**Hand-over after the visit: 10:1 worm gear reducer for roller conveyors**

The customer builds level carton conveyors and wants a right-angle worm gear reducer, exactly 10:1, between a face-mounted motor and a chain sprocket. We expect to sell 2,000 a year. It is a middle-priced product: bought on price against others, but it must last.

**Motor (given).** NEMA 140TC face: 114.3 mm register, needing a recess at least 4.8 deep; four 3/8 in bolts on a 149.2 circle, at 45 degrees. The shaft is 7/8 in, stands 54 mm out of the face and has a 3/16 in key. The body is 165 across, weighs 20 kg and hangs from its face alone. The drive limits it to 5.8 N m at 1,750 rpm.

**Output.** 50 N m at 175 rpm, either direction, and 1.5 times that in a jam with nothing yielding. Sprocket hubs have a 1 in bore, a 1/4 in key and up to 50 mm length. The chain pulls 1,800 N at mid-hub. With the motor held, the shaft may rock half a degree at most. Nothing hangs from the chain.

**Fitting.** Four M10 bolts on a 115 x 63 pattern, the long side along the motor. Some frames carry it from below; others hang it, same way up, under a bracket 140 long. The motor must clear a flat frame. Limits: 240 mm from motor face to rear end, 230 high, 20 kg dry.

**Duty.** Sixteen hours a day at full load, indoors, dusty, up to 40 °C. Bearings should last 20,000 hours. No oil may drip on cartons.

**Our means.** Lathes, three-axis mills, cylindrical grinders, a hobber for spur and helical gears, broaching, laser cutting, press brakes, welding, hardening, painting and plating. Suppliers cover iron, bronze and aluminium castings, forgings, mouldings and standard parts. We have no thread grinder.

---

**What the conveyor asks of the gears**

The output turns at 175 rpm with 50 N m, and must survive 75 N m. The motor gives 5.8 N m, or 58 N m after a lossless 10:1, so the whole reducer must pass 86%. That settles the kind of worm: a steep one. Nothing hangs from the chain, so it need not lock.

One start would leave the wheel only ten teeth. Two starts and 20 teeth, or four and 40, are possible. Forty teeth make every gap a quarter narrower, with a smaller cutter and more gaps to cut; twenty leave fewer teeth in mesh. I take three starts and 30 teeth, axial module 3.2, on a worm of 28 mm pitch diameter. The lead is 30.2 mm and the lead angle 18.9 degrees.

The wheel's pitch diameter is 96, so 50 N m makes a tooth force of 50 / 0.048 = 1.04 kN. At 75 N m one tooth carrying everything sees about 1,563 / (20 x 3.2 x 0.36) = 68 MPa by Lewis' formula. Centres of 50 mm would bring the module to 2.4 and that stress to about 120 MPa, too near the yield of cast bronze. I choose 63.5 mm. This is 1.5 more than the pitch radii, which shifts the wheel's teeth outward and avoids undercut.

**Worm above, so that the motor clears the frame**

The motor's radius is 82.5. With the worm below, its axis must lie some 90 above the base, the output at 153.5, and a 141 mm cover would reach 224. That just fits the height limit, but needs a taller, heavier case and puts the fast seal deeper in oil. With the worm above, the output lies at 76 and the worm at 139.5; the motor clears the frame by 57, and the case is 186 high. The price is that oil must stand high to reach the worm.

**A hollow worm instead of a coupling**

A coupling needs a stub of at least 25 mm beyond the seal, then the motor's 54 mm shaft. Even with the seal moved back to the case's front face and no gap between the shafts, the reducer grows from 214 to 91 + 73 + 25 + 54 = 243 mm, past the limit. So the worm's front end is a quill of 38 mm with a 22.25 bore. The motor shaft enters 48 mm and stops 5 short of the floor. The wall over the keyway is 5.5.

**Holding a thrust that reverses**

The tooth force is also the worm's thrust, and it changes sides with the rotation. Two tapered roller bearings face each other: 40 x 62 x 15 behind the quill, 25 x 52 x 16.25 at the rear. Their cups slide in the housing and bear on the spigots of the motor flange and rear cap. A shim at the rear leaves 0.06 of end play. Deep-groove ball bearings would also carry the thrust, but give no such setting.

Side forces of about 0.41 and 0.40 kN, with the thrust's couple, bend the worm by at most 22 N m, under the wheel. Even in a 20.6 mm neck that would be only 26 MPa.

The output shaft runs in two 30 x 62 x 17.25 tapered bearings. The chain pulls 104 mm from the wheel's middle. Taken to the bearing shoulder at 41, that is 1,800 x 63 = 113 N m, or 45 MPa in the 29.4 mm grinding relief. Even tripled for the notch, 135 MPa stays under the 200 or more that C45 bears in rotating bending. The near bearing carries about 3.0 kN from this pull, and up to 3.7 kN with the tooth forces.

**One box with round doors**

A split case would need its halves joined before boring. I prefer a one-piece box, bored through its sides, with a 108 mm opening for the 106.5 mm wheel. Each opening takes a domed cover with a bearing cup, a spigot and six M8 bolts. Shims under the rims set the end play and, moved from side to side, centre the wheel under the worm.

The housing, flange, covers and cap are grey iron sand castings: at 2,000 a year patterns pay, and iron is stiff and bores well. Housing walls are 9 mm; another 3 mm on the outside would add about 2 kg. The bearing walls thicken to more than 20, to hold the full width of the cups. Castings need draft, inside fillets and stock on machined faces. The four feet are heavy lumps around the M10 threads, so each gets an iron chill in the mould. All bolt holes in the housing are blind, so oil cannot creep out along them. The top has no thread for an eyebolt: over the front bearing there is room for only 9 mm of M8, and an eyebolt half screwed in could let the reducer fall. The M10 holes, 12.5 deep, are too shallow for one as well, so the manual forbids it there.

**Teeth that our machines can cut**

Our hobber would give the wheel helical teeth, which touch a worm at a point. Throated teeth wrap round it and touch along a line. I therefore mill the gaps with a ball cutter, three to an indexing, and polish them. It is slow, about 26 minutes a wheel by estimate. The wheel is chilled phosphor bronze, pressed and keyed on the shaft.

The worm is 16MnCr5, turned and threaded from bar, then case-hardened. Its seats and seal land are ground. Its flanks are only polished, as we have no thread grinder. The output shaft is turned, milled and ground; the wheel spacer is parted from tube; the covers' shims are laser-cut.

**Keeping hot oil in**

Losses are near 1,060 W in less 890 W out, about 170 W, and leave through the walls. The oil may pass 100 °C, so seals and O-rings are fluoroelastomer. The iron gets nearly as hot and would burn a hand. So a hot-surface warning sign is pinned to the housing's side, above the closed cover, where neither a frame below nor a bracket above hides it. Its two pins sit in blind holes, 6 deep in the 9 mm wall. The manual tells the conveyor's builder to keep the reducer out of reach or guard it without shutting off the air. The O-rings, 2 mm thick in 1.6 mm of room, are squeezed 20%. The level port in the rear cap holds the oil about 123 mm above the base, where it touches the worm's thread. A baffle inside the roof stands between the worm and the breather. ISO 460 synthetic oil suits the duty.

Bearings, lip seals, O-rings, the worm's shim, the wheel key, screws, plugs and the warning sign with its pins are bought.

**Worm first, then the wheel beneath it**

1. Pin the warning sign to the empty housing. Press the cones on the worm and slide it in from the front; the wheel would block it later.
2. Add the cups and shim, then bolt on the cap and flange. Check end play.
3. Key and press the wheel on its shaft; add the spacer and cones.
4. Pass the wheel in under the worm and lift it into mesh.
5. Bolt on the closed cover, then the open one, each with its cup, shim and O-ring. Check play and tooth contact.
6. Fit the drain plug, fill at the breather port until oil runs from the level port, fit the other plugs, then run and test for leaks.

**Verdict against the brief**

- Ratio: met, 30 / 3 = 10.
- 50 N m from 5.8 N m: missed, by an estimated 2 to 4%. With an estimated 91.7% in the mesh, and drag from seals, rollers and oil, I expect 48 to 49 N m. To be tested, but a test won't mend it: see the end.
- 75 N m without yielding: met; the teeth see 68 MPa, and the key presses on the hub at about 71, where the bronze yields from about 150. The shaft sees 1.5 x 45 = 68, of about 300.
- Chain pull: met, 45 MPa in the shaft, or 135 with the notch, of 200.
- Rocking: met at the drawn sizes, about 0.4 degrees with backlash of 0.25 mm and the end play of both shafts. Tolerances may add only some 0.08 mm at the teeth, so the gear set's limits must be drawn up to suit.
- Motor fit and clearance: met. The flange's four screws share the bending from the motor's weight: 196 N at an assumed 0.2 m, or 39 N m. That is 39 / (4 x 0.0195) = 0.5 kN each, while a tightened M8 clamps with more than 10.
- Sprocket hub: met; the 25.39 mm end is 56 long.
- Mounting: met above and below. The flange rises 18 above the top, but only from about 7 beyond the end of a 140 mm bracket.
- Size: met, 214 from motor face to level plug and 204 high.
- Mass: met, 15.5 kg dry.
- Bearing life: to be tested; the estimate for the worm's pair is 35,000 hours, and for the output's, at 3.7 kN of some 40 rated, over 200,000.
- Tooth life at full load, sixteen hours a day: not shown. Contact pressure, wear and fatigue of the bronze have to be worked out before release.
- Dust: open. The breather has a filter and the motor covers the input seal, but the output seal needs a dust lip, which isn't in the model yet.
- Leaks, and oil temperature in a 40 °C room: to be tested.
- Price: not costed; as the product is bought on price, this must be done before release.

I accept some weak spots. The milled and polished gear set is dearer and louder than a hobbed and ground one, and needs running in, with an oil change after 100 hours. Bores in line are cut in two clampings. Square machined edges need deburring. The first housing should be sectioned through a foot.

The missed torque holds up the release, and the model below has no cure for it yet. Ask the buyer whether motor and drive may give 6.7 N m all day: 5.8 x 50 / 48 = 6.04, and a tenth more because the 48 is an estimate. If not, the gears or seals must be reworked to lose less.

design.py (build123d, millimetres) builds the pieces and their assembly, and ends with product, the parts list, where each made piece names the folder of its shop programs. Its other words: bodies: what moves as one, the first standing still; joins: how the copies of a body hold; joints: a tree, each at 0 in the pose drawn; couples: gears, screws, belts and cables; order: each copy with the way it comes from, and how far; show: about six seconds of the product at work; yearly: how many are made in a year; spec: the ratings, loads, sizes and flows of such a product.

FILE: design.py
"""Worm gear reducer, 10:1, with a quill input for a face-mounted motor."""
from math import acos, atan, atan2, cos, degrees, hypot, pi, radians, sin, sqrt, tan

from build123d import *


# Gear set, right-handed
STARTS, TEETH, AXIAL_MODULE, PRESSURE_ANGLE, BACKLASH = 3, 30, 3.2, 20, 0.25
CENTRES = 63.5  # more than the two pitch radii: the wheel's teeth are shifted outward, so they have no undercut
WORM_PITCH_D, WORM_LENGTH, ADDENDUM, DEDENDUM = 28, 56, 2.8, 3.5
WORM_D, WORM_ROOT_D = WORM_PITCH_D + 2 * ADDENDUM, WORM_PITCH_D - 2 * DEDENDUM
AXIAL_PITCH, WHEEL_PITCH_D = pi * AXIAL_MODULE, TEETH * AXIAL_MODULE
LEAD = STARTS * AXIAL_PITCH
LEAD_ANGLE = atan(LEAD / (pi * WORM_PITCH_D))
FLANK = atan(tan(radians(PRESSURE_ANGLE)) / cos(LEAD_ANGLE))
GROOVE_FLOOR = AXIAL_PITCH / 2 - 2 * DEDENDUM * tan(FLANK)
THROAT_R = WORM_PITCH_D / 2 - ADDENDUM
CROWN = 0.05  # the wheel's flanks ease off toward its faces, to let the oil in
FOOT_R, ROOT_DEPTH = WORM_D / 2 + 0.2, 0.9  # they run on past the worm's tip before the root rounds off

# Housing
LENGTH, WIDTH, HEIGHT, EDGE, OUTPUT_Z = 146, 94, 186, 1.5, 76
PAD_D, PAD_H, PAD_FOOT_D, PAD_BLEND = 142, 3, 144, 3
END, SIDE, WORM_Z = LENGTH / 2, WIDTH / 2, OUTPUT_Z + CENTRES
PAD = SIDE + PAD_H
MOUNT_X, MOUNT_Y = 57.5, 31.5
WALL, BOSS_D, BOSS_Y, SUMP_Y, FOOT, DRAFT = 9, 17, 29, 21, 28, 2
FRONT_WALL, REAR_WALL, ROOF_X = (-51, 104), (49, 109), 45  # the bearing walls' inner corners, below (x, z) and at the roof
COVER_BORE, FRONT_BORE, REAR_BORE, LEAD_IN = 108, 62, 52, 1.5
SEAT_PLAY = 0.01  # H7, so that the worm's cups slide as their shim is set
BAFFLE_W, BAFFLE_T, BAFFLE_Y, BAFFLE_H = 36, 5, -26.5, 26  # keeps the worm's spray off the breather
BOLT_TAP, TOP_TAP, FOOT_TAP = (8, 14), (10, 12.5), (10, 16)  # thread and depth
PORT_D, PORT_DEPTH, VENT_Z, DRAIN_Z = 16.66, 12, 170.5, 22  # parallel G 3/8 ports; their plugs are drawn without their taper
PITCH = {8: 1.25, 10: 1.5, PORT_D: 1.337}
TAP_DRILL = {8: 6.8, 10: 8.5, PORT_D: 15.25}

# Spigots and their O-rings
SPIGOT_LENGTH, CORD, GLAND_DEPTH, GLAND_WIDTH, GLAND_Z = 9, 2, 1.6, 2.8, -4
SPIGOT_PLAY = {COVER_BORE: 0.1, FRONT_BORE: 0.04, REAR_BORE: 0.04}

# Motor flange
REGISTER_D, REGISTER_DEPTH = 114.35, 10  # NEMA 140TC register
MOTOR_PCD, MOTOR_HOLE = 149.2, 10.3
PLATE, PLATE_T, PLATE_CORNER, FLANGE_H = 128, 11, 4, 50
BELL_D, BELL_BACK, BELL_BORE, BELL_FLOOR = 123, 10, 109, 24
FLANGE_PCD, FLANGE_SCREW_ANGLE, COUNTERBORE_D, BOLT_HOLE = 78, 30, 14, 9  # the screws stand off the diagonals, to clear the top's holes
NECK_D, FLANGE_BORE, SCREW_SEAT_Z = 93, 46, 10
CAGE_ROOM_D, CAGE_ROOM_Z = 55, -6  # the spigot bears on the cup and clears the cone and its cage

# Covers
COVER_D, RIM_T, BRIM_D, BRIM_T, NOSE_D, COVER_H = 141, 4, 103, 5.2, 62, 19.5
COVER_PCD, COVER_BOLTS, SEAT_W, SEAT_Z = 126, 6, 18, 7
TROUGH_IN, TROUGH_OUT, TROUGH_Z, POCKET_D, POCKET_Z = 73, 96, -1, 55, 11.5  # the pocket bares the cup's back for a puller
PRY_W, PRY_DEPTH, PRY_R, PRY_ANGLE = 10, 1.5, 66, 47  # two notches in the joint face take a screwdriver

# Rear cap
CAP_D, CAP_T, EAR_D, CAP_BOLT_Y, CAP_BOLT_Z = 78, 7, 18, 28, 25
CAP_POCKET_D, CAP_POCKET_Z = 42, -3
LEVEL_DROP = 8  # oil stands up to the level port in the cap, so the worm's thread, lowest rollers and seal lip dip in it

# Bought parts; seals and the worm's shim as bore, outside and width
INPUT_SEAL, OUTPUT_SEAL, WORM_SHIM = (38, 52, 7), (30, 45, 7), (42, REAR_BORE, 0.5)
BOLT_L, WASHER_T, BLANK_L, BLANK_SUNK, PLUG_L, PLUG_OUT, VENT_L, VENT_OUT = 20, 2, 10, 0.2, 19, 11, 15, 7
SIGN, SIGN_Z, SIGN_PIN_X = (50, 28, 0.8), 169, 20  # on the flat strip above the closed cover's pad
PIN_D, PIN_L, PIN_HEAD_D, PIN_HEAD_H = 3, 6, 5.2, 1.8

# Tapered roller bearings to ISO 355, as bore, outside, width, cone's width, cup's width, cup's least bore and angle
FRONT_BEARING = 40, FRONT_BORE, 15, 15, 12, 53.4, 10.9  # 32908
REAR_BEARING = 25, REAR_BORE, 16.25, 15, 13, 41.1, 14  # 30205
OUTPUT_BEARING = 30, 62, 17.25, 16, 14, 50, 14  # 30206
PRESS, END_PLAY = 0.02, 0.06  # the cones' mean grip on m5 seats, and the output cups' in N7; each shaft's play
CONE_Y = 41  # the shoulders that the output cones stand against
SHIM_T, SHIM_BORE = 0.5, 110
FRONT_X = SPIGOT_LENGTH - END + FRONT_BEARING[2] + END_PLAY / 2
REAR_X = END - SPIGOT_LENGTH - WORM_SHIM[2] - REAR_BEARING[2] - END_PLAY / 2
CUP_SEAT_Z = CONE_Y + OUTPUT_BEARING[2] + END_PLAY / 2 - PAD - SHIM_T

# Worm shaft, measured from the middle of the housing
QUILL_D, QUILL_END = INPUT_SEAL[0], -117
QUILL_BORE, QUILL_KEY_W, QUILL_KEY_TO = 22.25, 4.79, 13.5  # for the 7/8 in shaft and 3/16 in key of a NEMA 140TC motor
QUILL_FLOOR, CHIP_ROOM_D, CHIP_ROOM_W = -64, 28, 4
WORM_NECK_D, FRONT_COLLAR_D, REAR_COLLAR_D, COLLAR_W, WORM_END = 20.6, 44, 31, 3, 65
CENTRE_DEPTH, RELIEF_W, RELIEF_DEPTH = 3, 2, 0.3  # centre holes and grinding reliefs of both shafts
CENTRE_D = 2 * CENTRE_DEPTH * tan(radians(30))
FRONT_RELIEF = FRONT_BEARING[0] - 2 * RELIEF_DEPTH, FRONT_X - RELIEF_W, FRONT_X
REAR_RELIEF = REAR_BEARING[0] - 2 * RELIEF_DEPTH, REAR_X, REAR_X + RELIEF_W

# Wheel, key and spacer
WHEEL_D, WHEEL_W, WHEEL_EDGE, RIM_BORE, WEB_T, HUB_D, HUB_W, HUB_BORE = 106.5, 20, 2, 73, 12, 56, 40, 32
KEY_W, KEY_H, KEY_L, KEY_DEPTH, HUB_KEY_TO = 10, 8, 32, 5, 19.3  # DIN 6885
SPACER_D, SPACER_BORE, SPACER_L = 40, 32.2, CONE_Y - HUB_W / 2

# Output shaft, measured from the middle of the wheel
SHAFT_D, LAND_D, STEP_Y, SHAFT_END, END_TAP = 25.39, OUTPUT_SEAL[0] - 0.04, 76, 132, (8, 16)  # for a hub of 1 in bore
KEYWAY_W, KEYWAY_DEPTH = 6.37, 3.6  # ANSI B17.1, for a 1/4 in square key
KEYWAY_L, COLLAR_D, SHAFT_BACK = 46, 37, -59
WHEEL_PRESS, PILOT_D, PILOT_END = 0.03, HUB_BORE - 0.04, -9  # H7/r6; the hub slides on the pilot until it has found its key
CONE_RELIEF = OUTPUT_BEARING[0] - 2 * RELIEF_DEPTH, CONE_Y, CONE_Y + RELIEF_W
HUB_RELIEF = HUB_BORE - 2 * RELIEF_DEPTH, HUB_W / 2 - RELIEF_W, HUB_W / 2

WORM_TURN = -20
WHEEL_TURN = WORM_TURN * STARTS / TEETH - 360 / TEETH

STANDING = (Align.CENTER, Align.CENTER, Align.MIN)
HANGING = (Align.CENTER, Align.CENTER, Align.MAX)
WORM_AXIS = Plane((0, 0, WORM_Z), x_dir=(0, 0, 1), z_dir=(1, 0, 0))
OUTPUT_AXIS = Plane((0, 0, OUTPUT_Z), x_dir=(1, 0, 0), z_dir=(0, -1, 0))
NEAR_PAD = OUTPUT_AXIS.offset(PAD)
FAR_PAD = Plane((0, PAD, OUTPUT_Z), x_dir=(-1, 0, 0), z_dir=(0, 1, 0))
NEAR_COVER, FAR_COVER = NEAR_PAD.offset(SHIM_T), FAR_PAD.offset(SHIM_T)
FRONT_FACE = Plane((-END, 0, WORM_Z), x_dir=(0, -1, 0), z_dir=(-1, 0, 0))
REAR_FACE = Plane((END, 0, WORM_Z), x_dir=(0, 1, 0), z_dir=(1, 0, 0))
TOP_FACE = Plane.XY.offset(HEIGHT)
BOTTOM_FACE = Plane((0, 0, 0), x_dir=(1, 0, 0), z_dir=(0, 0, -1))
VENT_PORT = NEAR_PAD.offset(-PAD_H).shift_origin((0, -SIDE, VENT_Z))
DRAIN_PORT = FRONT_FACE.shift_origin((-END, 0, DRAIN_Z))
SIGN_FACE = FAR_PAD.offset(-PAD_H).shift_origin((0, SIDE, SIGN_Z))
LEVEL_PORT = Pos(0, -LEVEL_DROP, CAP_T)


def polar(r, angle):
    return r * cos(radians(angle)), r * sin(radians(angle))


def corners(x, y):
    return [(x, y), (-x, y), (-x, -y), (x, -y)]


COVER_HOLES = [polar(COVER_PCD / 2, 360 * k / COVER_BOLTS) for k in range(COVER_BOLTS)]
FLANGE_HOLES = corners(*polar(FLANGE_PCD / 2, FLANGE_SCREW_ANGLE))
MOTOR_HOLES = corners(*polar(MOTOR_PCD / 2, 45))
CAP_HOLES = corners(CAP_BOLT_Y, CAP_BOLT_Z)
MOUNT_HOLES = corners(MOUNT_X, MOUNT_Y)
SIGN_HOLES = [(-SIGN_PIN_X, 0), (SIGN_PIN_X, 0)]
COVER_DEPTH, SEAT_DEPTH = PAD_H + WALL + 1, END - ROOF_X + 1
BORES = [(NEAR_PAD, COVER_BORE, COVER_DEPTH), (FAR_PAD, COVER_BORE, COVER_DEPTH),
         (FRONT_FACE, FRONT_BORE + SEAT_PLAY, SEAT_DEPTH), (REAR_FACE, REAR_BORE + SEAT_PLAY, SEAT_DEPTH)]


def places(face, holes, lift=0):
    return [face.location * Pos(x, y, lift) for x, y in holes]


def section(*points):
    """A half section through the z axis, from its corners as (diameter, z); a third number rounds the corner."""
    face = Face(Wire.make_polygon([(d / 2, 0, z) for d, z, *_ in points]))
    for d, z, radius in (p for p in points if len(p) == 3):
        face = face.fillet_2d(radius, [face.vertices().sort_by_distance((d / 2, 0, z))[0]])
    return face


def drill_depth(d, depth):
    return depth + 2 * PITCH[d]


def drill_point(d):
    return d / 2 * tan(radians(20))


def tapped_hole(d, depth):
    """A blind tapped hole that runs down from z = 0."""
    core, floor = TAP_DRILL[d], -drill_depth(d, depth)
    hole = section((0, 0), (d, 0), (d, -depth), (core, -depth), (core, floor), (0, floor - drill_point(core)))
    return Solid.revolve(hole, 360, Axis.Z)


def seat_mouth(bore):
    """The radius at which a bore's 30 degree lead-in opens."""
    return bore / 2 + LEAD_IN * tan(radians(30))


def spigot(bore):
    """The corners of a spigot with its O-ring groove, from the joint face to its end."""
    d, root = bore - SPIGOT_PLAY[bore], bore - 2 * GLAND_DEPTH
    top, low = GLAND_Z + GLAND_WIDTH / 2, GLAND_Z - GLAND_WIDTH / 2
    return [(d, 0), (d, top), (root, top), (root, low), (d, low), (d, 0.5 - SPIGOT_LENGTH), (d - 1, -SPIGOT_LENGTH)]


def oil_room():
    """The cored inside of the housing, with four feet, twelve bolt bosses and the baffle left standing"""
    x, roof = END - WALL, HEIGHT - WALL
    upper = [(x, REAR_WALL[1] - 12), REAR_WALL, (ROOF_X, roof), (-ROOF_X, roof), FRONT_WALL, (-x, FRONT_WALL[1] - 8)]
    sump = [(-x, WALL), (x, WALL), (x, OUTPUT_Z), (-x, OUTPUT_Z)]
    between_feet = [(-x, WALL + FOOT), (FOOT - x, WALL), (x - FOOT, WALL), (x, WALL + FOOT)]
    with BuildPart() as room:
        for points, half in ((between_feet + upper, SIDE - WALL), (sump, SUMP_Y)):
            with BuildPart():
                with BuildSketch(Plane.XZ) as outline:
                    Polygon(*points, align=None)
                    fillet(outline.vertices(), 6)
                slab = extrude(amount=half, both=True)
                fillet(slab.edges().filter_by(lambda e: abs(e.center().Y) > half - 0.1), 4)
        tip, foot = BOSS_Y - PAD, 0.1 - PAD_H - WALL
        boss = section((0, tip), (BOSS_D - 1, tip, 2), (BOSS_D, foot, 2.5), (BOSS_D + 6, foot), (BOSS_D + 6, 0), (0, 0))
        with Locations(*places(NEAR_PAD, COVER_HOLES), *places(FAR_PAD, COVER_HOLES)):
            add(Solid.revolve(boss, 360, Axis.Z), mode=Mode.SUBTRACT)
        with BuildSketch(Plane.XY.offset(roof)):
            with Locations((0, BAFFLE_Y)):
                SlotOverall(BAFFLE_W, BAFFLE_T)
        extrude(amount=-BAFFLE_H, mode=Mode.SUBTRACT)
        fillet(room.edges(Select.LAST).group_by(Axis.Z)[-1], 2.5)
    return room.part


def pad(stock=0):
    """A cover's round pad, blended into the housing's side."""
    outside = PAD_FOOT_D + 2 * PAD_BLEND
    blend = section((0, stock), (PAD_D - stock * (PAD_FOOT_D - PAD_D) / PAD_H, stock), (PAD_FOOT_D, -PAD_H, PAD_BLEND),
                    (outside, -PAD_H), (outside, -WALL), (0, -WALL))
    return Solid.revolve(blend, 360, Axis.Z)


def make_housing():
    with BuildPart() as housing:
        Box(LENGTH, WIDTH, HEIGHT, align=STANDING)
        with Locations(NEAR_PAD, FAR_PAD):
            add(pad())
        Box(LENGTH, 2 * PAD, HEIGHT, align=STANDING, mode=Mode.INTERSECT)
        with BuildSketch():
            with Locations(*corners(END, SIDE)):
                RegularPolygon(EDGE, 4)
        extrude(amount=HEIGHT, mode=Mode.SUBTRACT)
        add(oil_room(), mode=Mode.SUBTRACT)
        for face, bore, depth in BORES:
            with Locations(face):
                CounterSinkHole(bore / 2, seat_mouth(bore), depth, counter_sink_angle=60)
        for face, holes, tap in ((NEAR_PAD, COVER_HOLES, BOLT_TAP), (FAR_PAD, COVER_HOLES, BOLT_TAP),
                                 (FRONT_FACE, FLANGE_HOLES, BOLT_TAP), (REAR_FACE, CAP_HOLES, BOLT_TAP),
                                 (TOP_FACE, MOUNT_HOLES, TOP_TAP),
                                 (BOTTOM_FACE, MOUNT_HOLES, FOOT_TAP)):
            with Locations(*places(face, holes)):
                add(tapped_hole(*tap), mode=Mode.SUBTRACT)
        with Locations(VENT_PORT, DRAIN_PORT):
            add(tapped_hole(PORT_D, PORT_DEPTH), mode=Mode.SUBTRACT)
        with Locations(*places(SIGN_FACE, SIGN_HOLES)):
            Cylinder(PIN_D / 2, PIN_L, align=HANGING, mode=Mode.SUBTRACT)
    return housing.part


def flange_body(stock=0):
    """Plate, bell and neck, with stock on the two end faces."""
    back, face, slope = FLANGE_H - PLATE_T, FLANGE_H + stock, 2 * tan(radians(DRAFT))
    with BuildPart() as body:
        revolve(section((0, -stock), (NECK_D - (BELL_BACK + stock) * slope, -stock), (NECK_D, BELL_BACK, 6),
                        (BELL_D - (back - BELL_BACK) * slope, BELL_BACK, 3), (BELL_D, back), (0, back)), Axis.Z)
        with BuildSketch(Plane.XY.offset(back)) as plate:
            Rectangle(PLATE, PLATE)
            chamfer(plate.vertices(), PLATE_CORNER)
            fillet(plate.vertices(), 4)
        extrude(amount=face - back, taper=-1)
        fillet(body.edges().filter_by(GeomType.CIRCLE).filter_by(lambda e: abs(2 * e.radius - BELL_D) < 0.01), 2)
    return body.part


def bell_room():
    """The cored inside of the bell, which runs out past the motor face."""
    deep, slope = FLANGE_H - BELL_FLOOR, 2 * tan(radians(DRAFT))
    room = section((0, BELL_FLOOR), (BELL_BORE - deep * slope, BELL_FLOOR, 6), (BELL_BORE + deep * slope, FLANGE_H + deep), (0, FLANGE_H + deep))
    return Solid.revolve(room, 360, Axis.Z)


def make_motor_flange():
    with BuildPart() as flange:
        add(flange_body())
        add(bell_room(), mode=Mode.SUBTRACT)
        revolve(section((0, 0), *spigot(FRONT_BORE), (0, -SPIGOT_LENGTH)), Axis.Z)
        with Locations((0, 0, CAGE_ROOM_Z)):
            Cylinder(CAGE_ROOM_D / 2, SPIGOT_LENGTH, align=HANGING, mode=Mode.SUBTRACT)
        floor = FLANGE_H - REGISTER_DEPTH
        revolve(section((0, floor), (REGISTER_D, floor), (REGISTER_D, FLANGE_H - 1), (REGISTER_D + 2, FLANGE_H), (0, FLANGE_H)),
                Axis.Z, mode=Mode.SUBTRACT)
        with Locations((0, 0, FLANGE_H)):
            with Locations(*MOTOR_HOLES):
                Hole(MOTOR_HOLE / 2, PLATE_T + 1)
        with Locations((0, 0, BELL_FLOOR)):
            Hole(FLANGE_BORE / 2)
            CounterSinkHole(INPUT_SEAL[1] / 2, seat_mouth(INPUT_SEAL[1]), INPUT_SEAL[2], counter_sink_angle=60)
            with Locations(*FLANGE_HOLES):
                CounterBoreHole(BOLT_HOLE / 2, COUNTERBORE_D / 2, BELL_FLOOR - SCREW_SEAT_Z)
    return flange.part


def dome(stock=0):
    return section((0, -stock), (COVER_D + 6, -stock), (COVER_D + 6, RIM_T), (BRIM_D, BRIM_T, 20), (NOSE_D, COVER_H, 22), (0, COVER_H))


def cover_body(stock=0):
    """The dome with its raised bolt seats, from the joint face outward, with stock on the joint face, the rim and the seats."""
    with BuildPart() as body:
        with BuildSketch(Plane.XY.offset(RIM_T - 1)):
            with PolarLocations(COVER_PCD / 2 - SEAT_W / 2, COVER_BOLTS):
                SlotCenterToCenter(SEAT_W, SEAT_W)
        extrude(amount=SEAT_Z + stock - RIM_T + 1, taper=15)
        revolve(dome(stock), Axis.Z)
        Cylinder(COVER_D / 2 + stock, 3 * COVER_H, mode=Mode.INTERSECT)
    return body.part


def cover_hollows():
    """The as-cast trough round the bearing hub and the pocket over the shaft's end"""
    low = -2 * SPIGOT_LENGTH
    trough = section((TROUGH_IN - 2, low), (TROUGH_IN, TROUGH_Z, 3), (TROUGH_OUT, TROUGH_Z, 3), (TROUGH_OUT + 2, low))
    pocket = section((0, low), (POCKET_D + 2, low), (POCKET_D, POCKET_Z, 3), (0, POCKET_Z))
    return [Solid.revolve(hollow, 360, Axis.Z) for hollow in (trough, pocket)]


def make_closed_cover():
    with BuildPart() as cover:
        add(cover_body())
        revolve(section((0, 0), *spigot(COVER_BORE), (0, -SPIGOT_LENGTH)), Axis.Z)
        add(cover_hollows(), mode=Mode.SUBTRACT)
        cup, end = OUTPUT_BEARING[1] - PRESS, -SPIGOT_LENGTH
        revolve(section((0, end), (cup + 1, end), (cup, end + 0.5), (cup, CUP_SEAT_Z), (0, CUP_SEAT_Z)), Axis.Z, mode=Mode.SUBTRACT)
        with Locations(*COVER_HOLES):
            Hole(BOLT_HOLE / 2)
        with BuildSketch():
            with PolarLocations(PRY_R + PRY_W, 2, PRY_ANGLE):
                SlotOverall(2 * PRY_W, PRY_W)
        extrude(amount=PRY_DEPTH, mode=Mode.SUBTRACT)
    return cover.part


def make_open_cover():
    with BuildPart() as cover:
        add(make_closed_cover())
        with Locations((0, 0, COVER_H)):
            CounterSinkHole(OUTPUT_SEAL[1] / 2, seat_mouth(OUTPUT_SEAL[1]), counter_sink_angle=60)
    return cover.part


def make_cover_shim():
    with BuildPart() as shim:
        add(make_ring(SHIM_BORE, COVER_D, SHIM_T))
        with Locations(*COVER_HOLES):
            Hole(BOLT_HOLE / 2)
    return shim.part


def cap_outline():
    with BuildSketch() as outline:
        Circle(CAP_D / 2)
        with Locations(*CAP_HOLES):
            Circle(EAR_D / 2)
        fillet(outline.vertices().filter_by(lambda v: abs(Vector(v).length - CAP_D / 2) < 0.01 and abs(v.Y) > 1), 8)
    return outline.sketch


def cap_pocket():
    """As cast, over the worm's end"""
    low = -2 * SPIGOT_LENGTH
    return Solid.revolve(section((0, low), (CAP_POCKET_D + 1, low), (CAP_POCKET_D - 1, CAP_POCKET_Z, 3), (0, CAP_POCKET_Z)), 360, Axis.Z)


def make_rear_cap():
    with BuildPart() as cap:
        extrude(cap_outline(), CAP_T, taper=DRAFT)
        revolve(section((0, 0), *spigot(REAR_BORE), (0, -SPIGOT_LENGTH)), Axis.Z)
        add(cap_pocket(), mode=Mode.SUBTRACT)
        with Locations(*CAP_HOLES):
            Hole(BOLT_HOLE / 2)
        with Locations(LEVEL_PORT):
            Hole(PORT_D / 2)
    return cap.part


def groove(d, z_a, z_b):
    """The ring that a grooving tool takes out of a shaft, down to d."""
    return Solid.revolve(section((d, z_a), (d + 4, z_a), (d + 4, z_b), (d, z_b)), 360, Axis.Z)

def quill_outline(stock=0):
    """From the quill's end to the front collar; stock is on the diameters that are ground."""
    quill, seat, start = QUILL_D + stock, FRONT_BEARING[0] + PRESS + stock, FRONT_X - FRONT_BEARING[2]
    return [(quill - 2, QUILL_END), (quill, QUILL_END + 2.5), (quill, start - 3), (seat, start - 1), (seat, FRONT_X),
            (FRONT_COLLAR_D, FRONT_X), (FRONT_COLLAR_D, FRONT_X + COLLAR_W)]

def worm_outline(stock=0):
    """From the front collar to the rear end"""
    seat, half, rise = REAR_BEARING[0] + PRESS + stock, WORM_LENGTH / 2, WORM_D - WORM_NECK_D
    collar, rear = FRONT_X + COLLAR_W, REAR_X - COLLAR_W
    return [(FRONT_COLLAR_D, collar), (WORM_NECK_D, collar + 5), (WORM_NECK_D, -half), (WORM_D, rise / 2 - half),
            (WORM_D, half - rise / 2), (WORM_NECK_D, half), (WORM_NECK_D, rear - 5), (REAR_COLLAR_D, rear),
            (REAR_COLLAR_D, REAR_X), (seat, REAR_X), (seat, WORM_END - 1), (seat - 2, WORM_END)]


def make_worm_shaft():
    with BuildPart() as shaft:
        revolve(section((0, QUILL_END), *quill_outline(), *worm_outline()[1:],
                        (CENTRE_D, WORM_END), (0, WORM_END - CENTRE_DEPTH)), Axis.Z)
        add([groove(*size) for size in (FRONT_RELIEF, REAR_RELIEF)], mode=Mode.SUBTRACT)
        room = QUILL_FLOOR - CHIP_ROOM_W
        revolve(section((0, QUILL_END), (QUILL_BORE + 2, QUILL_END), (QUILL_BORE, QUILL_END + 1), (QUILL_BORE, room),
                        (CHIP_ROOM_D, room), (CHIP_ROOM_D, QUILL_FLOOR), (0, QUILL_FLOOR)), Axis.Z, mode=Mode.SUBTRACT)
        with Locations((0, 0, QUILL_END)):
            Box(QUILL_KEY_TO, QUILL_KEY_W, room - QUILL_END, align=(Align.MIN, Align.CENTER, Align.MIN), mode=Mode.SUBTRACT)
        # The grinder can't follow a helix, so the flanks are finished one at a time and polished after hardening
        top = WORM_D + 1
        floor, mouth = GROOVE_FLOOR / 2, GROOVE_FLOOR / 2 + (top - WORM_ROOT_D) / 2 * tan(FLANK)
        gap = section((WORM_ROOT_D, -floor), (top, -mouth), (top, mouth), (WORM_ROOT_D, floor))
        turn = Solid.sweep(gap, Wire([Edge.make_helix(LEAD, LEAD, WORM_PITCH_D / 2)]), is_frenet=True)
        for start in range(STARTS):
            for z in (-LEAD, 0):
                add(Pos(0, 0, z) * Rot(0, 0, 360 * start / STARTS) * turn, mode=Mode.SUBTRACT)
    return shaft.part


def flank(r, z, way):
    """The point, at radius r and height z, up to which a hob like the worm, but deeper, sweeps the wheel as the two roll together."""
    def reach(roll):
        out = CENTRES - r * cos(roll)
        thread = (AXIAL_PITCH / 2 + BACKLASH) / 2 - (hypot(out, z) - WORM_PITCH_D / 2) * tan(FLANK) + CROWN * (2 * z / WHEEL_W) ** 2
        return roll + (thread + way * LEAD * atan2(z, out) / (2 * pi) - r * sin(roll)) / (WHEEL_PITCH_D / 2)
    most = acos((CENTRES - sqrt((FOOT_R + ROOT_DEPTH) ** 2 - z ** 2)) / r)
    return Vector(*polar(r, way * degrees(max(reach(most * k / 200) for k in range(-200, 201)))), z)


def tooth_gap():
    """One gap, which wraps round the worm and bears on it along a line. The hobber can't feed radially, so it is milled"""
    sections, steps = [], [0, 0.1, 0.25, 0.45, 0.7, 1]
    for k in range(-3, 4):
        z, top = k * (WHEEL_W + 2) / 6, WHEEL_D / 2 + 0.3
        foot = CENTRES - sqrt(FOOT_R ** 2 - z ** 2)
        left, right = (Edge.make_spline([flank(foot + (top - foot) * t, z, way) for t in steps], parameters=steps) for way in (1, -1))
        root = (left @ 0 + right @ 0) / 2
        root -= ROOT_DEPTH * Vector(root.X, root.Y).normalized()
        sections.append(Wire([left, ThreePointArc(left @ 0, root, right @ 0), right, Line(left @ 1, right @ 1)]))
    return Solid.make_loft(sections)


def wheel_body(stock=0):
    """Hub, web and rim, with stock on the faces that are turned."""
    rim, hub, outside = WHEEL_W / 2 + stock, HUB_W / 2 + stock, WHEEL_D + 2 * stock
    taper = 2 * tan(radians(DRAFT))
    side = [(0, hub), (HUB_D - (hub - WEB_T / 2) * taper, hub), (HUB_D, WEB_T / 2, 3), (RIM_BORE, WEB_T / 2, 3),
            (RIM_BORE + (rim - WEB_T / 2) * taper, rim), (outside, rim)]
    return Solid.revolve(section(*side, *[(d, -z, *r) for d, z, *r in reversed(side)]), 360, Axis.Z)


def make_worm_wheel():
    hub = HUB_W / 2
    with BuildPart() as wheel:
        add(wheel_body())
        chamfer(wheel.edges().filter_by(GeomType.CIRCLE).group_by(SortBy.RADIUS)[-1], WHEEL_EDGE)
        Torus(CENTRES, THROAT_R, mode=Mode.SUBTRACT)
        revolve(section((0, -hub), (HUB_BORE + 2, -hub), (HUB_BORE, 1 - hub), (HUB_BORE, hub - 1), (HUB_BORE + 2, hub), (0, hub)),
                Axis.Z, mode=Mode.SUBTRACT)
        Box(HUB_KEY_TO, KEY_W, HUB_W, align=(Align.MIN, Align.CENTER, Align.CENTER), mode=Mode.SUBTRACT)
        with PolarLocations(0, TEETH, start_angle=180 / TEETH):
            add(tooth_gap(), mode=Mode.SUBTRACT)
    return wheel.part


def drive_end_outline(stock=0):
    """From the output end to the collar; stock is on the diameters that are ground."""
    end, land, seat = SHAFT_D + stock, LAND_D + stock, OUTPUT_BEARING[0] + PRESS + stock
    cone_end = CONE_Y + OUTPUT_BEARING[2]
    return [(end - 2, SHAFT_END), (end, SHAFT_END - 1), (end, STEP_Y), (land - 2, STEP_Y), (land, STEP_Y - 1.5),
            (land, cone_end + 1), (seat, cone_end), (seat, CONE_Y), (COLLAR_D, CONE_Y), (COLLAR_D, HUB_W / 2)]


def wheel_end_outline(stock=0):
    """From the blind end to the collar"""
    seat, hub = OUTPUT_BEARING[0] + PRESS + stock, HUB_BORE + WHEEL_PRESS + stock
    return [(seat - 2, SHAFT_BACK), (seat, SHAFT_BACK + 1), (seat, 1 - CONE_Y), (PILOT_D + stock, 3 - CONE_Y),
            (PILOT_D + stock, PILOT_END), (hub, PILOT_END + 1), (hub, HUB_W / 2), (COLLAR_D, HUB_W / 2)]


def make_output_shaft():
    with BuildPart() as shaft:
        revolve(section((0, SHAFT_BACK + CENTRE_DEPTH), (CENTRE_D, SHAFT_BACK), *wheel_end_outline()[:-1],
                        *reversed(drive_end_outline()), (0, SHAFT_END)), Axis.Z)
        add([groove(*size) for size in (CONE_RELIEF, HUB_RELIEF)], mode=Mode.SUBTRACT)
        with Locations((0, 0, SHAFT_END)):
            add(tapped_hole(*END_TAP), mode=Mode.SUBTRACT)
        for floor, z, length, width in ((SHAFT_D / 2 - KEYWAY_DEPTH, SHAFT_END, 2 * KEYWAY_L, KEYWAY_W),
                                        (HUB_BORE / 2 - KEY_DEPTH, 0, KEY_L, KEY_W)):
            with BuildSketch(Plane.YZ.offset(floor)):
                with Locations((0, z)):
                    SlotOverall(length, width, rotation=90)
            extrude(amount=KEY_H, mode=Mode.SUBTRACT)
    return shaft.part


def make_ring(bore, outside, width):
    with BuildPart() as ring:
        Cylinder(outside / 2, width, align=STANDING)
        Hole(bore / 2)
    return ring.part


def make_spacer():
    with BuildPart() as spacer:
        add(make_ring(SPACER_BORE, SPACER_D, SPACER_L))
        chamfer(spacer.edges().filter_by(GeomType.CIRCLE).group_by(SortBy.RADIUS)[-1], 0.5)
    return spacer.part


def make_wheel_key():
    with BuildPart() as key:
        with BuildSketch(Plane.YZ.offset(HUB_BORE / 2 - KEY_DEPTH)):
            SlotOverall(KEY_L, KEY_W, rotation=90)
        extrude(amount=KEY_H)
    return key.part


def make_taper_bearing(bore, outside, width, cone_w, cup_w, least, angle):
    """Cone with its rollers, and cup, from the cone's back face; the rollers are drawn as one ring"""
    def race(z):
        return least + 2 * (width - z) * tan(radians(angle))
    mouth, nose = width - cup_w, cone_w - 1
    rib, lip = (bore + share * (outside - bore) for share in (0.4, 0.28))
    with BuildPart() as cone:
        revolve(section((bore, 0), (rib, 0), (rib, 1.5), (race(mouth) - 2, 1.5), (race(mouth) - 0.05, mouth), (race(nose) - 0.05, nose),
                        (lip, nose), (lip, cone_w), (bore, cone_w)), Axis.Z)
    with BuildPart() as cup:
        revolve(section((race(mouth), mouth), (outside, mouth), (outside, width), (least, width)), Axis.Z)
    return cone.part, cup.part


def make_lip_seal(bore, outside, width):
    """Its closed face is at z = 0, and its lip bears on the shaft; its steel case and garter spring are not drawn"""
    with BuildPart() as seal:
        revolve(section((bore + 1, 0), (outside - 1, 0), (outside + 0.2, -0.6), (outside + 0.2, -width), (outside - 3, -width),
                        (outside - 3, -2), (bore + 4, -2), (bore + 4, 1 - width), (bore + 1, 1 - width), (bore - 0.6, 2 - width),
                        (bore + 1, -2)), Axis.Z)
    return seal.part


def make_o_ring(bore):
    """As it lies in its groove, stretched by 2 to 4%."""
    with BuildPart() as ring:
        Torus(bore / 2 - GLAND_DEPTH + CORD / 2, CORD / 2)
    return ring.part


def make_split_ring(bore, outside, thickness, gap):
    """A lock washer, pressed flat."""
    with BuildPart() as ring:
        add(make_ring(bore, outside, thickness))
        Box(outside, gap, thickness, align=(Align.MIN, Align.CENTER, Align.MIN), mode=Mode.SUBTRACT)
    return ring.part


def make_hex_bolt():
    with BuildPart() as bolt:
        with BuildSketch():
            RegularPolygon(6.5, 6, major_radius=False)
        extrude(amount=5.3)
        revolve(section((0, 0), (15.2, 0), (15.2, 4.5), (12.6, 5.3), (0, 5.3)), Axis.Z, mode=Mode.INTERSECT)
        Cylinder(BOLT_TAP[0] / 2, BOLT_L, align=HANGING)
    return bolt.part


def make_socket_screw():
    with BuildPart() as screw:
        add(make_socket_plug(13, 8, 6, 4.4).moved(Pos(0, 0, 8)))
        Cylinder(BOLT_TAP[0] / 2, BOLT_L, align=HANGING)
    return screw.part


def make_socket_plug(d, length, flats, depth, vent=0):
    """The breather's filter is not drawn in its vent"""
    with BuildPart() as plug:
        Cylinder(d / 2, length, align=HANGING)
        chamfer(plug.edges().sort_by(Axis.Z)[-1], d / 20)
        with BuildSketch():
            RegularPolygon(flats / 2, 6, major_radius=False)
        extrude(amount=-depth, mode=Mode.SUBTRACT)
        CounterSinkHole(flats / 4, 0.62 * flats, depth, counter_sink_angle=120)
        if vent:
            Hole(vent / 2)
    return plug.part


def make_hot_sign():
    """Its printed triangle is not drawn"""
    with BuildPart() as sign:
        Box(*SIGN, align=STANDING)
        fillet(sign.edges().filter_by(Axis.Z), 3)
        with Locations(*SIGN_HOLES):
            Hole(PIN_D / 2 + 0.1)
    return sign.part


def make_sign_pin():
    """The raised edges of its grooves are drawn as a slightly thicker shank"""
    shank = PIN_D + PRESS
    with BuildPart() as pin:
        revolve(section((0, -PIN_L), (shank, -PIN_L), (shank, 0), (PIN_HEAD_D, 0), (PIN_HEAD_D, PIN_HEAD_H, 1.5), (0, PIN_HEAD_H)), Axis.Z)
    return pin.part


if __name__ == "__main__":
    worm, output = WORM_AXIS.location * Rot(0, 0, WORM_TURN), OUTPUT_AXIS.location * Rot(0, 0, WHEEL_TURN)
    front, rear, covers = FRONT_FACE.location, REAR_FACE.location, [NEAR_COVER.location, FAR_COVER.location]
    cover_seats = places(NEAR_COVER, COVER_HOLES, SEAT_Z) + places(FAR_COVER, COVER_HOLES, SEAT_Z)
    cap_seats = places(REAR_FACE, CAP_HOLES, CAP_T)
    plug_seats = [DRAIN_PORT.location, rear * LEVEL_PORT]
    front_cone, front_cup = make_taper_bearing(*FRONT_BEARING)
    rear_cone, rear_cup = make_taper_bearing(*REAR_BEARING)
    cone, cup = make_taper_bearing(*OUTPUT_BEARING)
    bolt, screw, washer = make_hex_bolt(), make_socket_screw(), make_split_ring(8.1, 14.8, WASHER_T, 0.8)
    shim, cover_ring = make_cover_shim(), make_o_ring(COVER_BORE)
    plug, blank = make_socket_plug(PORT_D, PLUG_L, 8, 7), make_socket_plug(TOP_TAP[0], BLANK_L, 5, 3.9)
    pin = make_sign_pin()
    assembly = Compound(children=[
        Location() * make_housing(),  # Housing-1
        front * make_motor_flange(),  # Motor flange-1
        rear * make_rear_cap(),  # Rear cap-1
        covers[0] * make_open_cover(),  # Open cover-1
        covers[1] * make_closed_cover(),  # Closed cover-1
        worm * make_worm_shaft(),  # Worm shaft-1
        output * make_worm_wheel(),  # Worm wheel-1
        output * make_output_shaft(),  # Output shaft-1
        output * Pos(0, 0, -CONE_Y) * make_spacer(),  # Spacer-1
        output * make_wheel_key(),  # Wheel key-1
        front * Pos(0, 0, -END - FRONT_X) * front_cone,  # Front bearing cone-1
        front * Pos(0, 0, -SPIGOT_LENGTH - FRONT_BEARING[2]) * front_cup,  # Front bearing cup-1
        rear * Pos(0, 0, REAR_X - END) * rear_cone,  # Rear bearing cone-1
        rear * Pos(0, 0, REAR_X - END + END_PLAY / 2) * rear_cup,  # Rear bearing cup-1
        rear * Pos(0, 0, -SPIGOT_LENGTH - WORM_SHIM[2]) * make_ring(*WORM_SHIM),  # Worm shim-1
        *[cover * Pos(0, 0, CONE_Y - PAD - SHIM_T) * cone for cover in covers],  # Bearing cone
        *[cover * Pos(0, 0, CUP_SEAT_Z - OUTPUT_BEARING[2]) * cup for cover in covers],  # Bearing cup
        *[cover * Pos(0, 0, -SHIM_T) * shim for cover in covers],  # Output shim
        front * Pos(0, 0, BELL_FLOOR) * make_lip_seal(*INPUT_SEAL),  # Input seal-1
        covers[0] * Pos(0, 0, COVER_H) * make_lip_seal(*OUTPUT_SEAL),  # Output seal-1
        front * Pos(0, 0, GLAND_Z) * make_o_ring(FRONT_BORE),  # Flange O-ring-1
        rear * Pos(0, 0, GLAND_Z) * make_o_ring(REAR_BORE),  # Cap O-ring-1
        *[cover * Pos(0, 0, GLAND_Z) * cover_ring for cover in covers],  # Cover O-ring
        *[seat * washer for seat in cover_seats + cap_seats],  # Lock washer
        *[seat * Pos(0, 0, WASHER_T) * bolt for seat in cover_seats + cap_seats],  # Hex bolt
        *[seat * screw for seat in places(FRONT_FACE, FLANGE_HOLES, SCREW_SEAT_Z)],  # Flange screw
        *[seat * blank for seat in places(TOP_FACE, MOUNT_HOLES, -BLANK_SUNK)],  # Blanking screw
        *[seat * Pos(0, 0, PLUG_OUT) * plug for seat in plug_seats],  # Pipe plug
        VENT_PORT.offset(VENT_OUT).location * make_socket_plug(PORT_D, VENT_L, 8, 7, vent=2),  # Breather plug-1
        SIGN_FACE.location * make_hot_sign(),  # Hot sign-1
        *[seat * pin for seat in places(SIGN_FACE, SIGN_HOLES, SIGN[2])],  # Sign pin
    ])


def copies(name, first, last):
    return [f"{name}-{k}" for k in range(first, last + 1)]


def put(names, way, travel):
    return {"put": names, "from": way, "travel": travel}


def bolted(first, last, way):
    return [put(copies("Lock washer", first, last), way, 15), put(copies("Hex bolt", first, last), way, 30)]


def pipe_thread(length):
    return [{"male": True, "d": PORT_D, "pitch": PITCH[PORT_D], "from": [0, 0, 0], "to": [0, 0, -length]}]


FRONT, REAR, NEAR, FAR, UP = [-1, 0, 0], [1, 0, 0], [0, -1, 0], [0, 1, 0], [0, 0, 1]
KEY_WAY = [cos(radians(WHEEL_TURN)), 0, sin(radians(WHEEL_TURN))]
IRON = {"material": "cast iron", "finish": "black paint"}
BEARING_STEEL = {"material": "bearing steel 100Cr6", "finish": "steel"}
FKM = {"material": "rubber FKM", "finish": "black rubber"}

product = {
    "name": "Worm gear reducer 10:1",
    "yearly": 2000,
    "pieces": {
        "Housing": {"folder": "housing", **IRON},
        "Motor flange": {"folder": "motor_flange", **IRON},
        "Rear cap": {"folder": "rear_cap", **IRON},
        "Open cover": {"folder": "open_cover", **IRON},
        "Closed cover": {"folder": "closed_cover", **IRON},
        "Worm shaft": {"folder": "worm_shaft", "material": "case-hardening steel 16MnCr5", "finish": "blackened steel"},
        "Worm wheel": {"folder": "worm_wheel", "material": "phosphor bronze", "finish": "bronze"},
        "Output shaft": {"folder": "output_shaft", "material": "steel C45", "finish": "steel"},
        "Spacer": {"folder": "spacer", "material": "mild steel S235", "finish": "steel"},
        "Output shim": {"folder": "output_shim", "material": "steel DC01", "finish": "blackened steel"},
        "Wheel key": {"bought": "parallel key DIN 6885 A 10x8x32", "material": "steel C45", "finish": "steel"},
        "Front bearing cone": {"bought": "tapered roller bearing 32908, 40x62x15", **BEARING_STEEL},
        "Front bearing cup": {"bought": "tapered roller bearing 32908, 40x62x15", **BEARING_STEEL},
        "Rear bearing cone": {"bought": "tapered roller bearing 30205, 25x52x16.25", **BEARING_STEEL},
        "Rear bearing cup": {"bought": "tapered roller bearing 30205, 25x52x16.25", **BEARING_STEEL},
        "Bearing cone": {"bought": "tapered roller bearing 30206, 30x62x17.25", **BEARING_STEEL},
        "Bearing cup": {"bought": "tapered roller bearing 30206, 30x62x17.25", **BEARING_STEEL},
        "Worm shim": {"bought": "shim ring DIN 988 42x52x0.5", "material": "steel DC01", "finish": "steel"},
        "Input seal": {"bought": "radial shaft lip seal DIN 3760 38x52x7 FKM", **FKM},
        "Output seal": {"bought": "radial shaft lip seal DIN 3760 30x45x7 FKM", **FKM},
        "Flange O-ring": {"bought": "ORING 57x2", **FKM},
        "Cap O-ring": {"bought": "ORING 47x2", **FKM},
        "Cover O-ring": {"bought": "ORING 103x2", **FKM},
        "Lock washer": {"bought": "lock washer DIN 127 B8", "material": "spring steel", "finish": "black paint"},
        "Hex bolt": {"bought": "ISO4017 M8x20", "finish": "black paint"},
        "Flange screw": {"bought": "ISO4762 M8x20 with locking patch", "finish": "blackened steel"},
        "Blanking screw": {"bought": "ISO4026 M10x10 with locking patch", "finish": "black paint"},
        "Pipe plug": {"bought": "long hex socket pipe plug R 3/8, 19 long, with thread sealant", "material": "mild steel S235", "finish": "black paint",
                      "threads": pipe_thread(PLUG_L)},
        "Breather plug": {"bought": "hex socket breather plug R 3/8 with sintered splash filter", "material": "mild steel S235",
                          "finish": "blackened steel", "threads": pipe_thread(VENT_L)},
        "Hot sign": {"bought": "hot-surface warning sign ISO 7010 W017, 50x28x0.8, with two pin holes", "material": "aluminium", "finish": "yellow paint"},
        "Sign pin": {"bought": "grooved pin with round head ISO 8746 3x6", "material": "mild steel S235", "finish": "steel"},
    },
    "bodies": {
        "case": ["Housing-1"],
        "worm": ["Worm shaft-1", "Front bearing cone-1", "Rear bearing cone-1"],
        "wheel": ["Output shaft-1", "Worm wheel-1", "Wheel key-1", "Spacer-1", "Bearing cone-1", "Bearing cone-2"],
    },
    "joins": [
        ["Front bearing cone-1", "Worm shaft-1", "press"], ["Rear bearing cone-1", "Worm shaft-1", "press"],
        ["Worm wheel-1", "Output shaft-1", "press"], ["Bearing cone-1", "Output shaft-1", "press"],
        ["Bearing cone-2", "Output shaft-1", "press"], ["Input seal-1", "Motor flange-1", "press"],
        ["Output seal-1", "Open cover-1", "press"], ["Bearing cup-1", "Open cover-1", "press"],
        ["Bearing cup-2", "Closed cover-1", "press"],
        ["Sign pin-1", "Housing-1", "press"], ["Sign pin-2", "Housing-1", "press"],
    ],
    "joints": [
        {"name": "input", "type": "hinge", "on": "case", "moves": "worm", "at": [0, 0, WORM_Z], "axis": REAR},
        {"name": "output", "type": "hinge", "on": "case", "moves": "wheel", "at": [0, 0, OUTPUT_Z], "axis": NEAR},
    ],

    "couples": [{"follows": "output", "drive": "input", "ratio": STARTS / TEETH, "between": ["Worm wheel-1", "Worm shaft-1"]}],

    "order": [
        {"put": ["Housing-1"]},
        put(["Hot sign-1"], FAR, 15), put(copies("Sign pin", 1, 2), FAR, 15),
        {"group": "worm", "steps": [{"put": ["Worm shaft-1"]}, put(["Front bearing cone-1"], FRONT, 80), put(["Rear bearing cone-1"], REAR, 30)]},
        put(["@worm"], FRONT, 160),
        put(["Front bearing cup-1"], FRONT, 80),
        put(["Rear bearing cup-1"], REAR, 40),
        put(["Worm shim-1"], REAR, 20),
        {"group": "cap", "steps": [{"put": ["Rear cap-1"]}, put(["Cap O-ring-1"], FRONT, 15)]},
        put(["@cap"], REAR, 30),
        *bolted(13, 16, REAR),
        {"group": "flange", "steps": [{"put": ["Motor flange-1"]}, put(["Input seal-1"], FRONT, 50), put(["Flange O-ring-1"], REAR, 15)]},
        put(["@flange"], FRONT, 70),
        put(copies("Flange screw", 1, 4), FRONT, 70),
        {"group": "wheel", "steps": [{"put": ["Output shaft-1"]}, put(["Wheel key-1"], KEY_WAY, 20),
                                     put(["Worm wheel-1"], FAR, 90), put(["Spacer-1"], FAR, 50),
                                     put(["Bearing cone-2"], FAR, 30), put(["Bearing cone-1"], NEAR, 100)]},
        {"put": ["@wheel"], "path": [[0, 0, -7.5], [0, -15, 0], [0, -5, 5.2], [0, -2.5, 2.3], [0, -110, 0]]},  # in under the worm, then up into mesh
        {"group": "closed cover", "steps": [{"put": ["Closed cover-1"]}, put(["Bearing cup-2"], NEAR, 25),
                                            put(["Output shim-2"], NEAR, 15), put(["Cover O-ring-2"], NEAR, 15)]},
        put(["@closed cover"], FAR, 40),
        *bolted(7, 12, FAR),
        {"group": "open cover", "steps": [{"put": ["Open cover-1"]}, put(["Bearing cup-1"], FAR, 25), put(["Output seal-1"], NEAR, 15),
                                          put(["Output shim-1"], FAR, 15), put(["Cover O-ring-1"], FAR, 15)]},
        put(["@open cover"], NEAR, 100),
        *bolted(1, 6, NEAR),
        # With the drain plug in, oil goes in at the breather port until it runs from the level port; it is no piece here
        put(["Pipe plug-1"], FRONT, 25), put(["Pipe plug-2"], REAR, 25), put(["Breather plug-1"], NEAR, 25),
        put(copies("Blanking screw", 1, 4), UP, 20),
    ],
    "show": [{"move": {"input": 3600}, "seconds": 6, "steady": True}],
    "spec": {
        "work": [{"drive": "input", "by": "motor", "out": "output", "travel": 36, "newtons": 49000, "rated": 5800}],
        "loads": [{"joint": "output", "newton_metres": 52},
                  {"on": "Output shaft-1", "newtons": 2000, "way": [0, 0, -1], "at": [0, -(STEP_Y + SHAFT_END) / 2, OUTPUT_Z]}],
        "mates": [["Motor flange-1", f"PCD {MOTOR_PCD}"], ["Housing-1", "M10"]],
    },
}
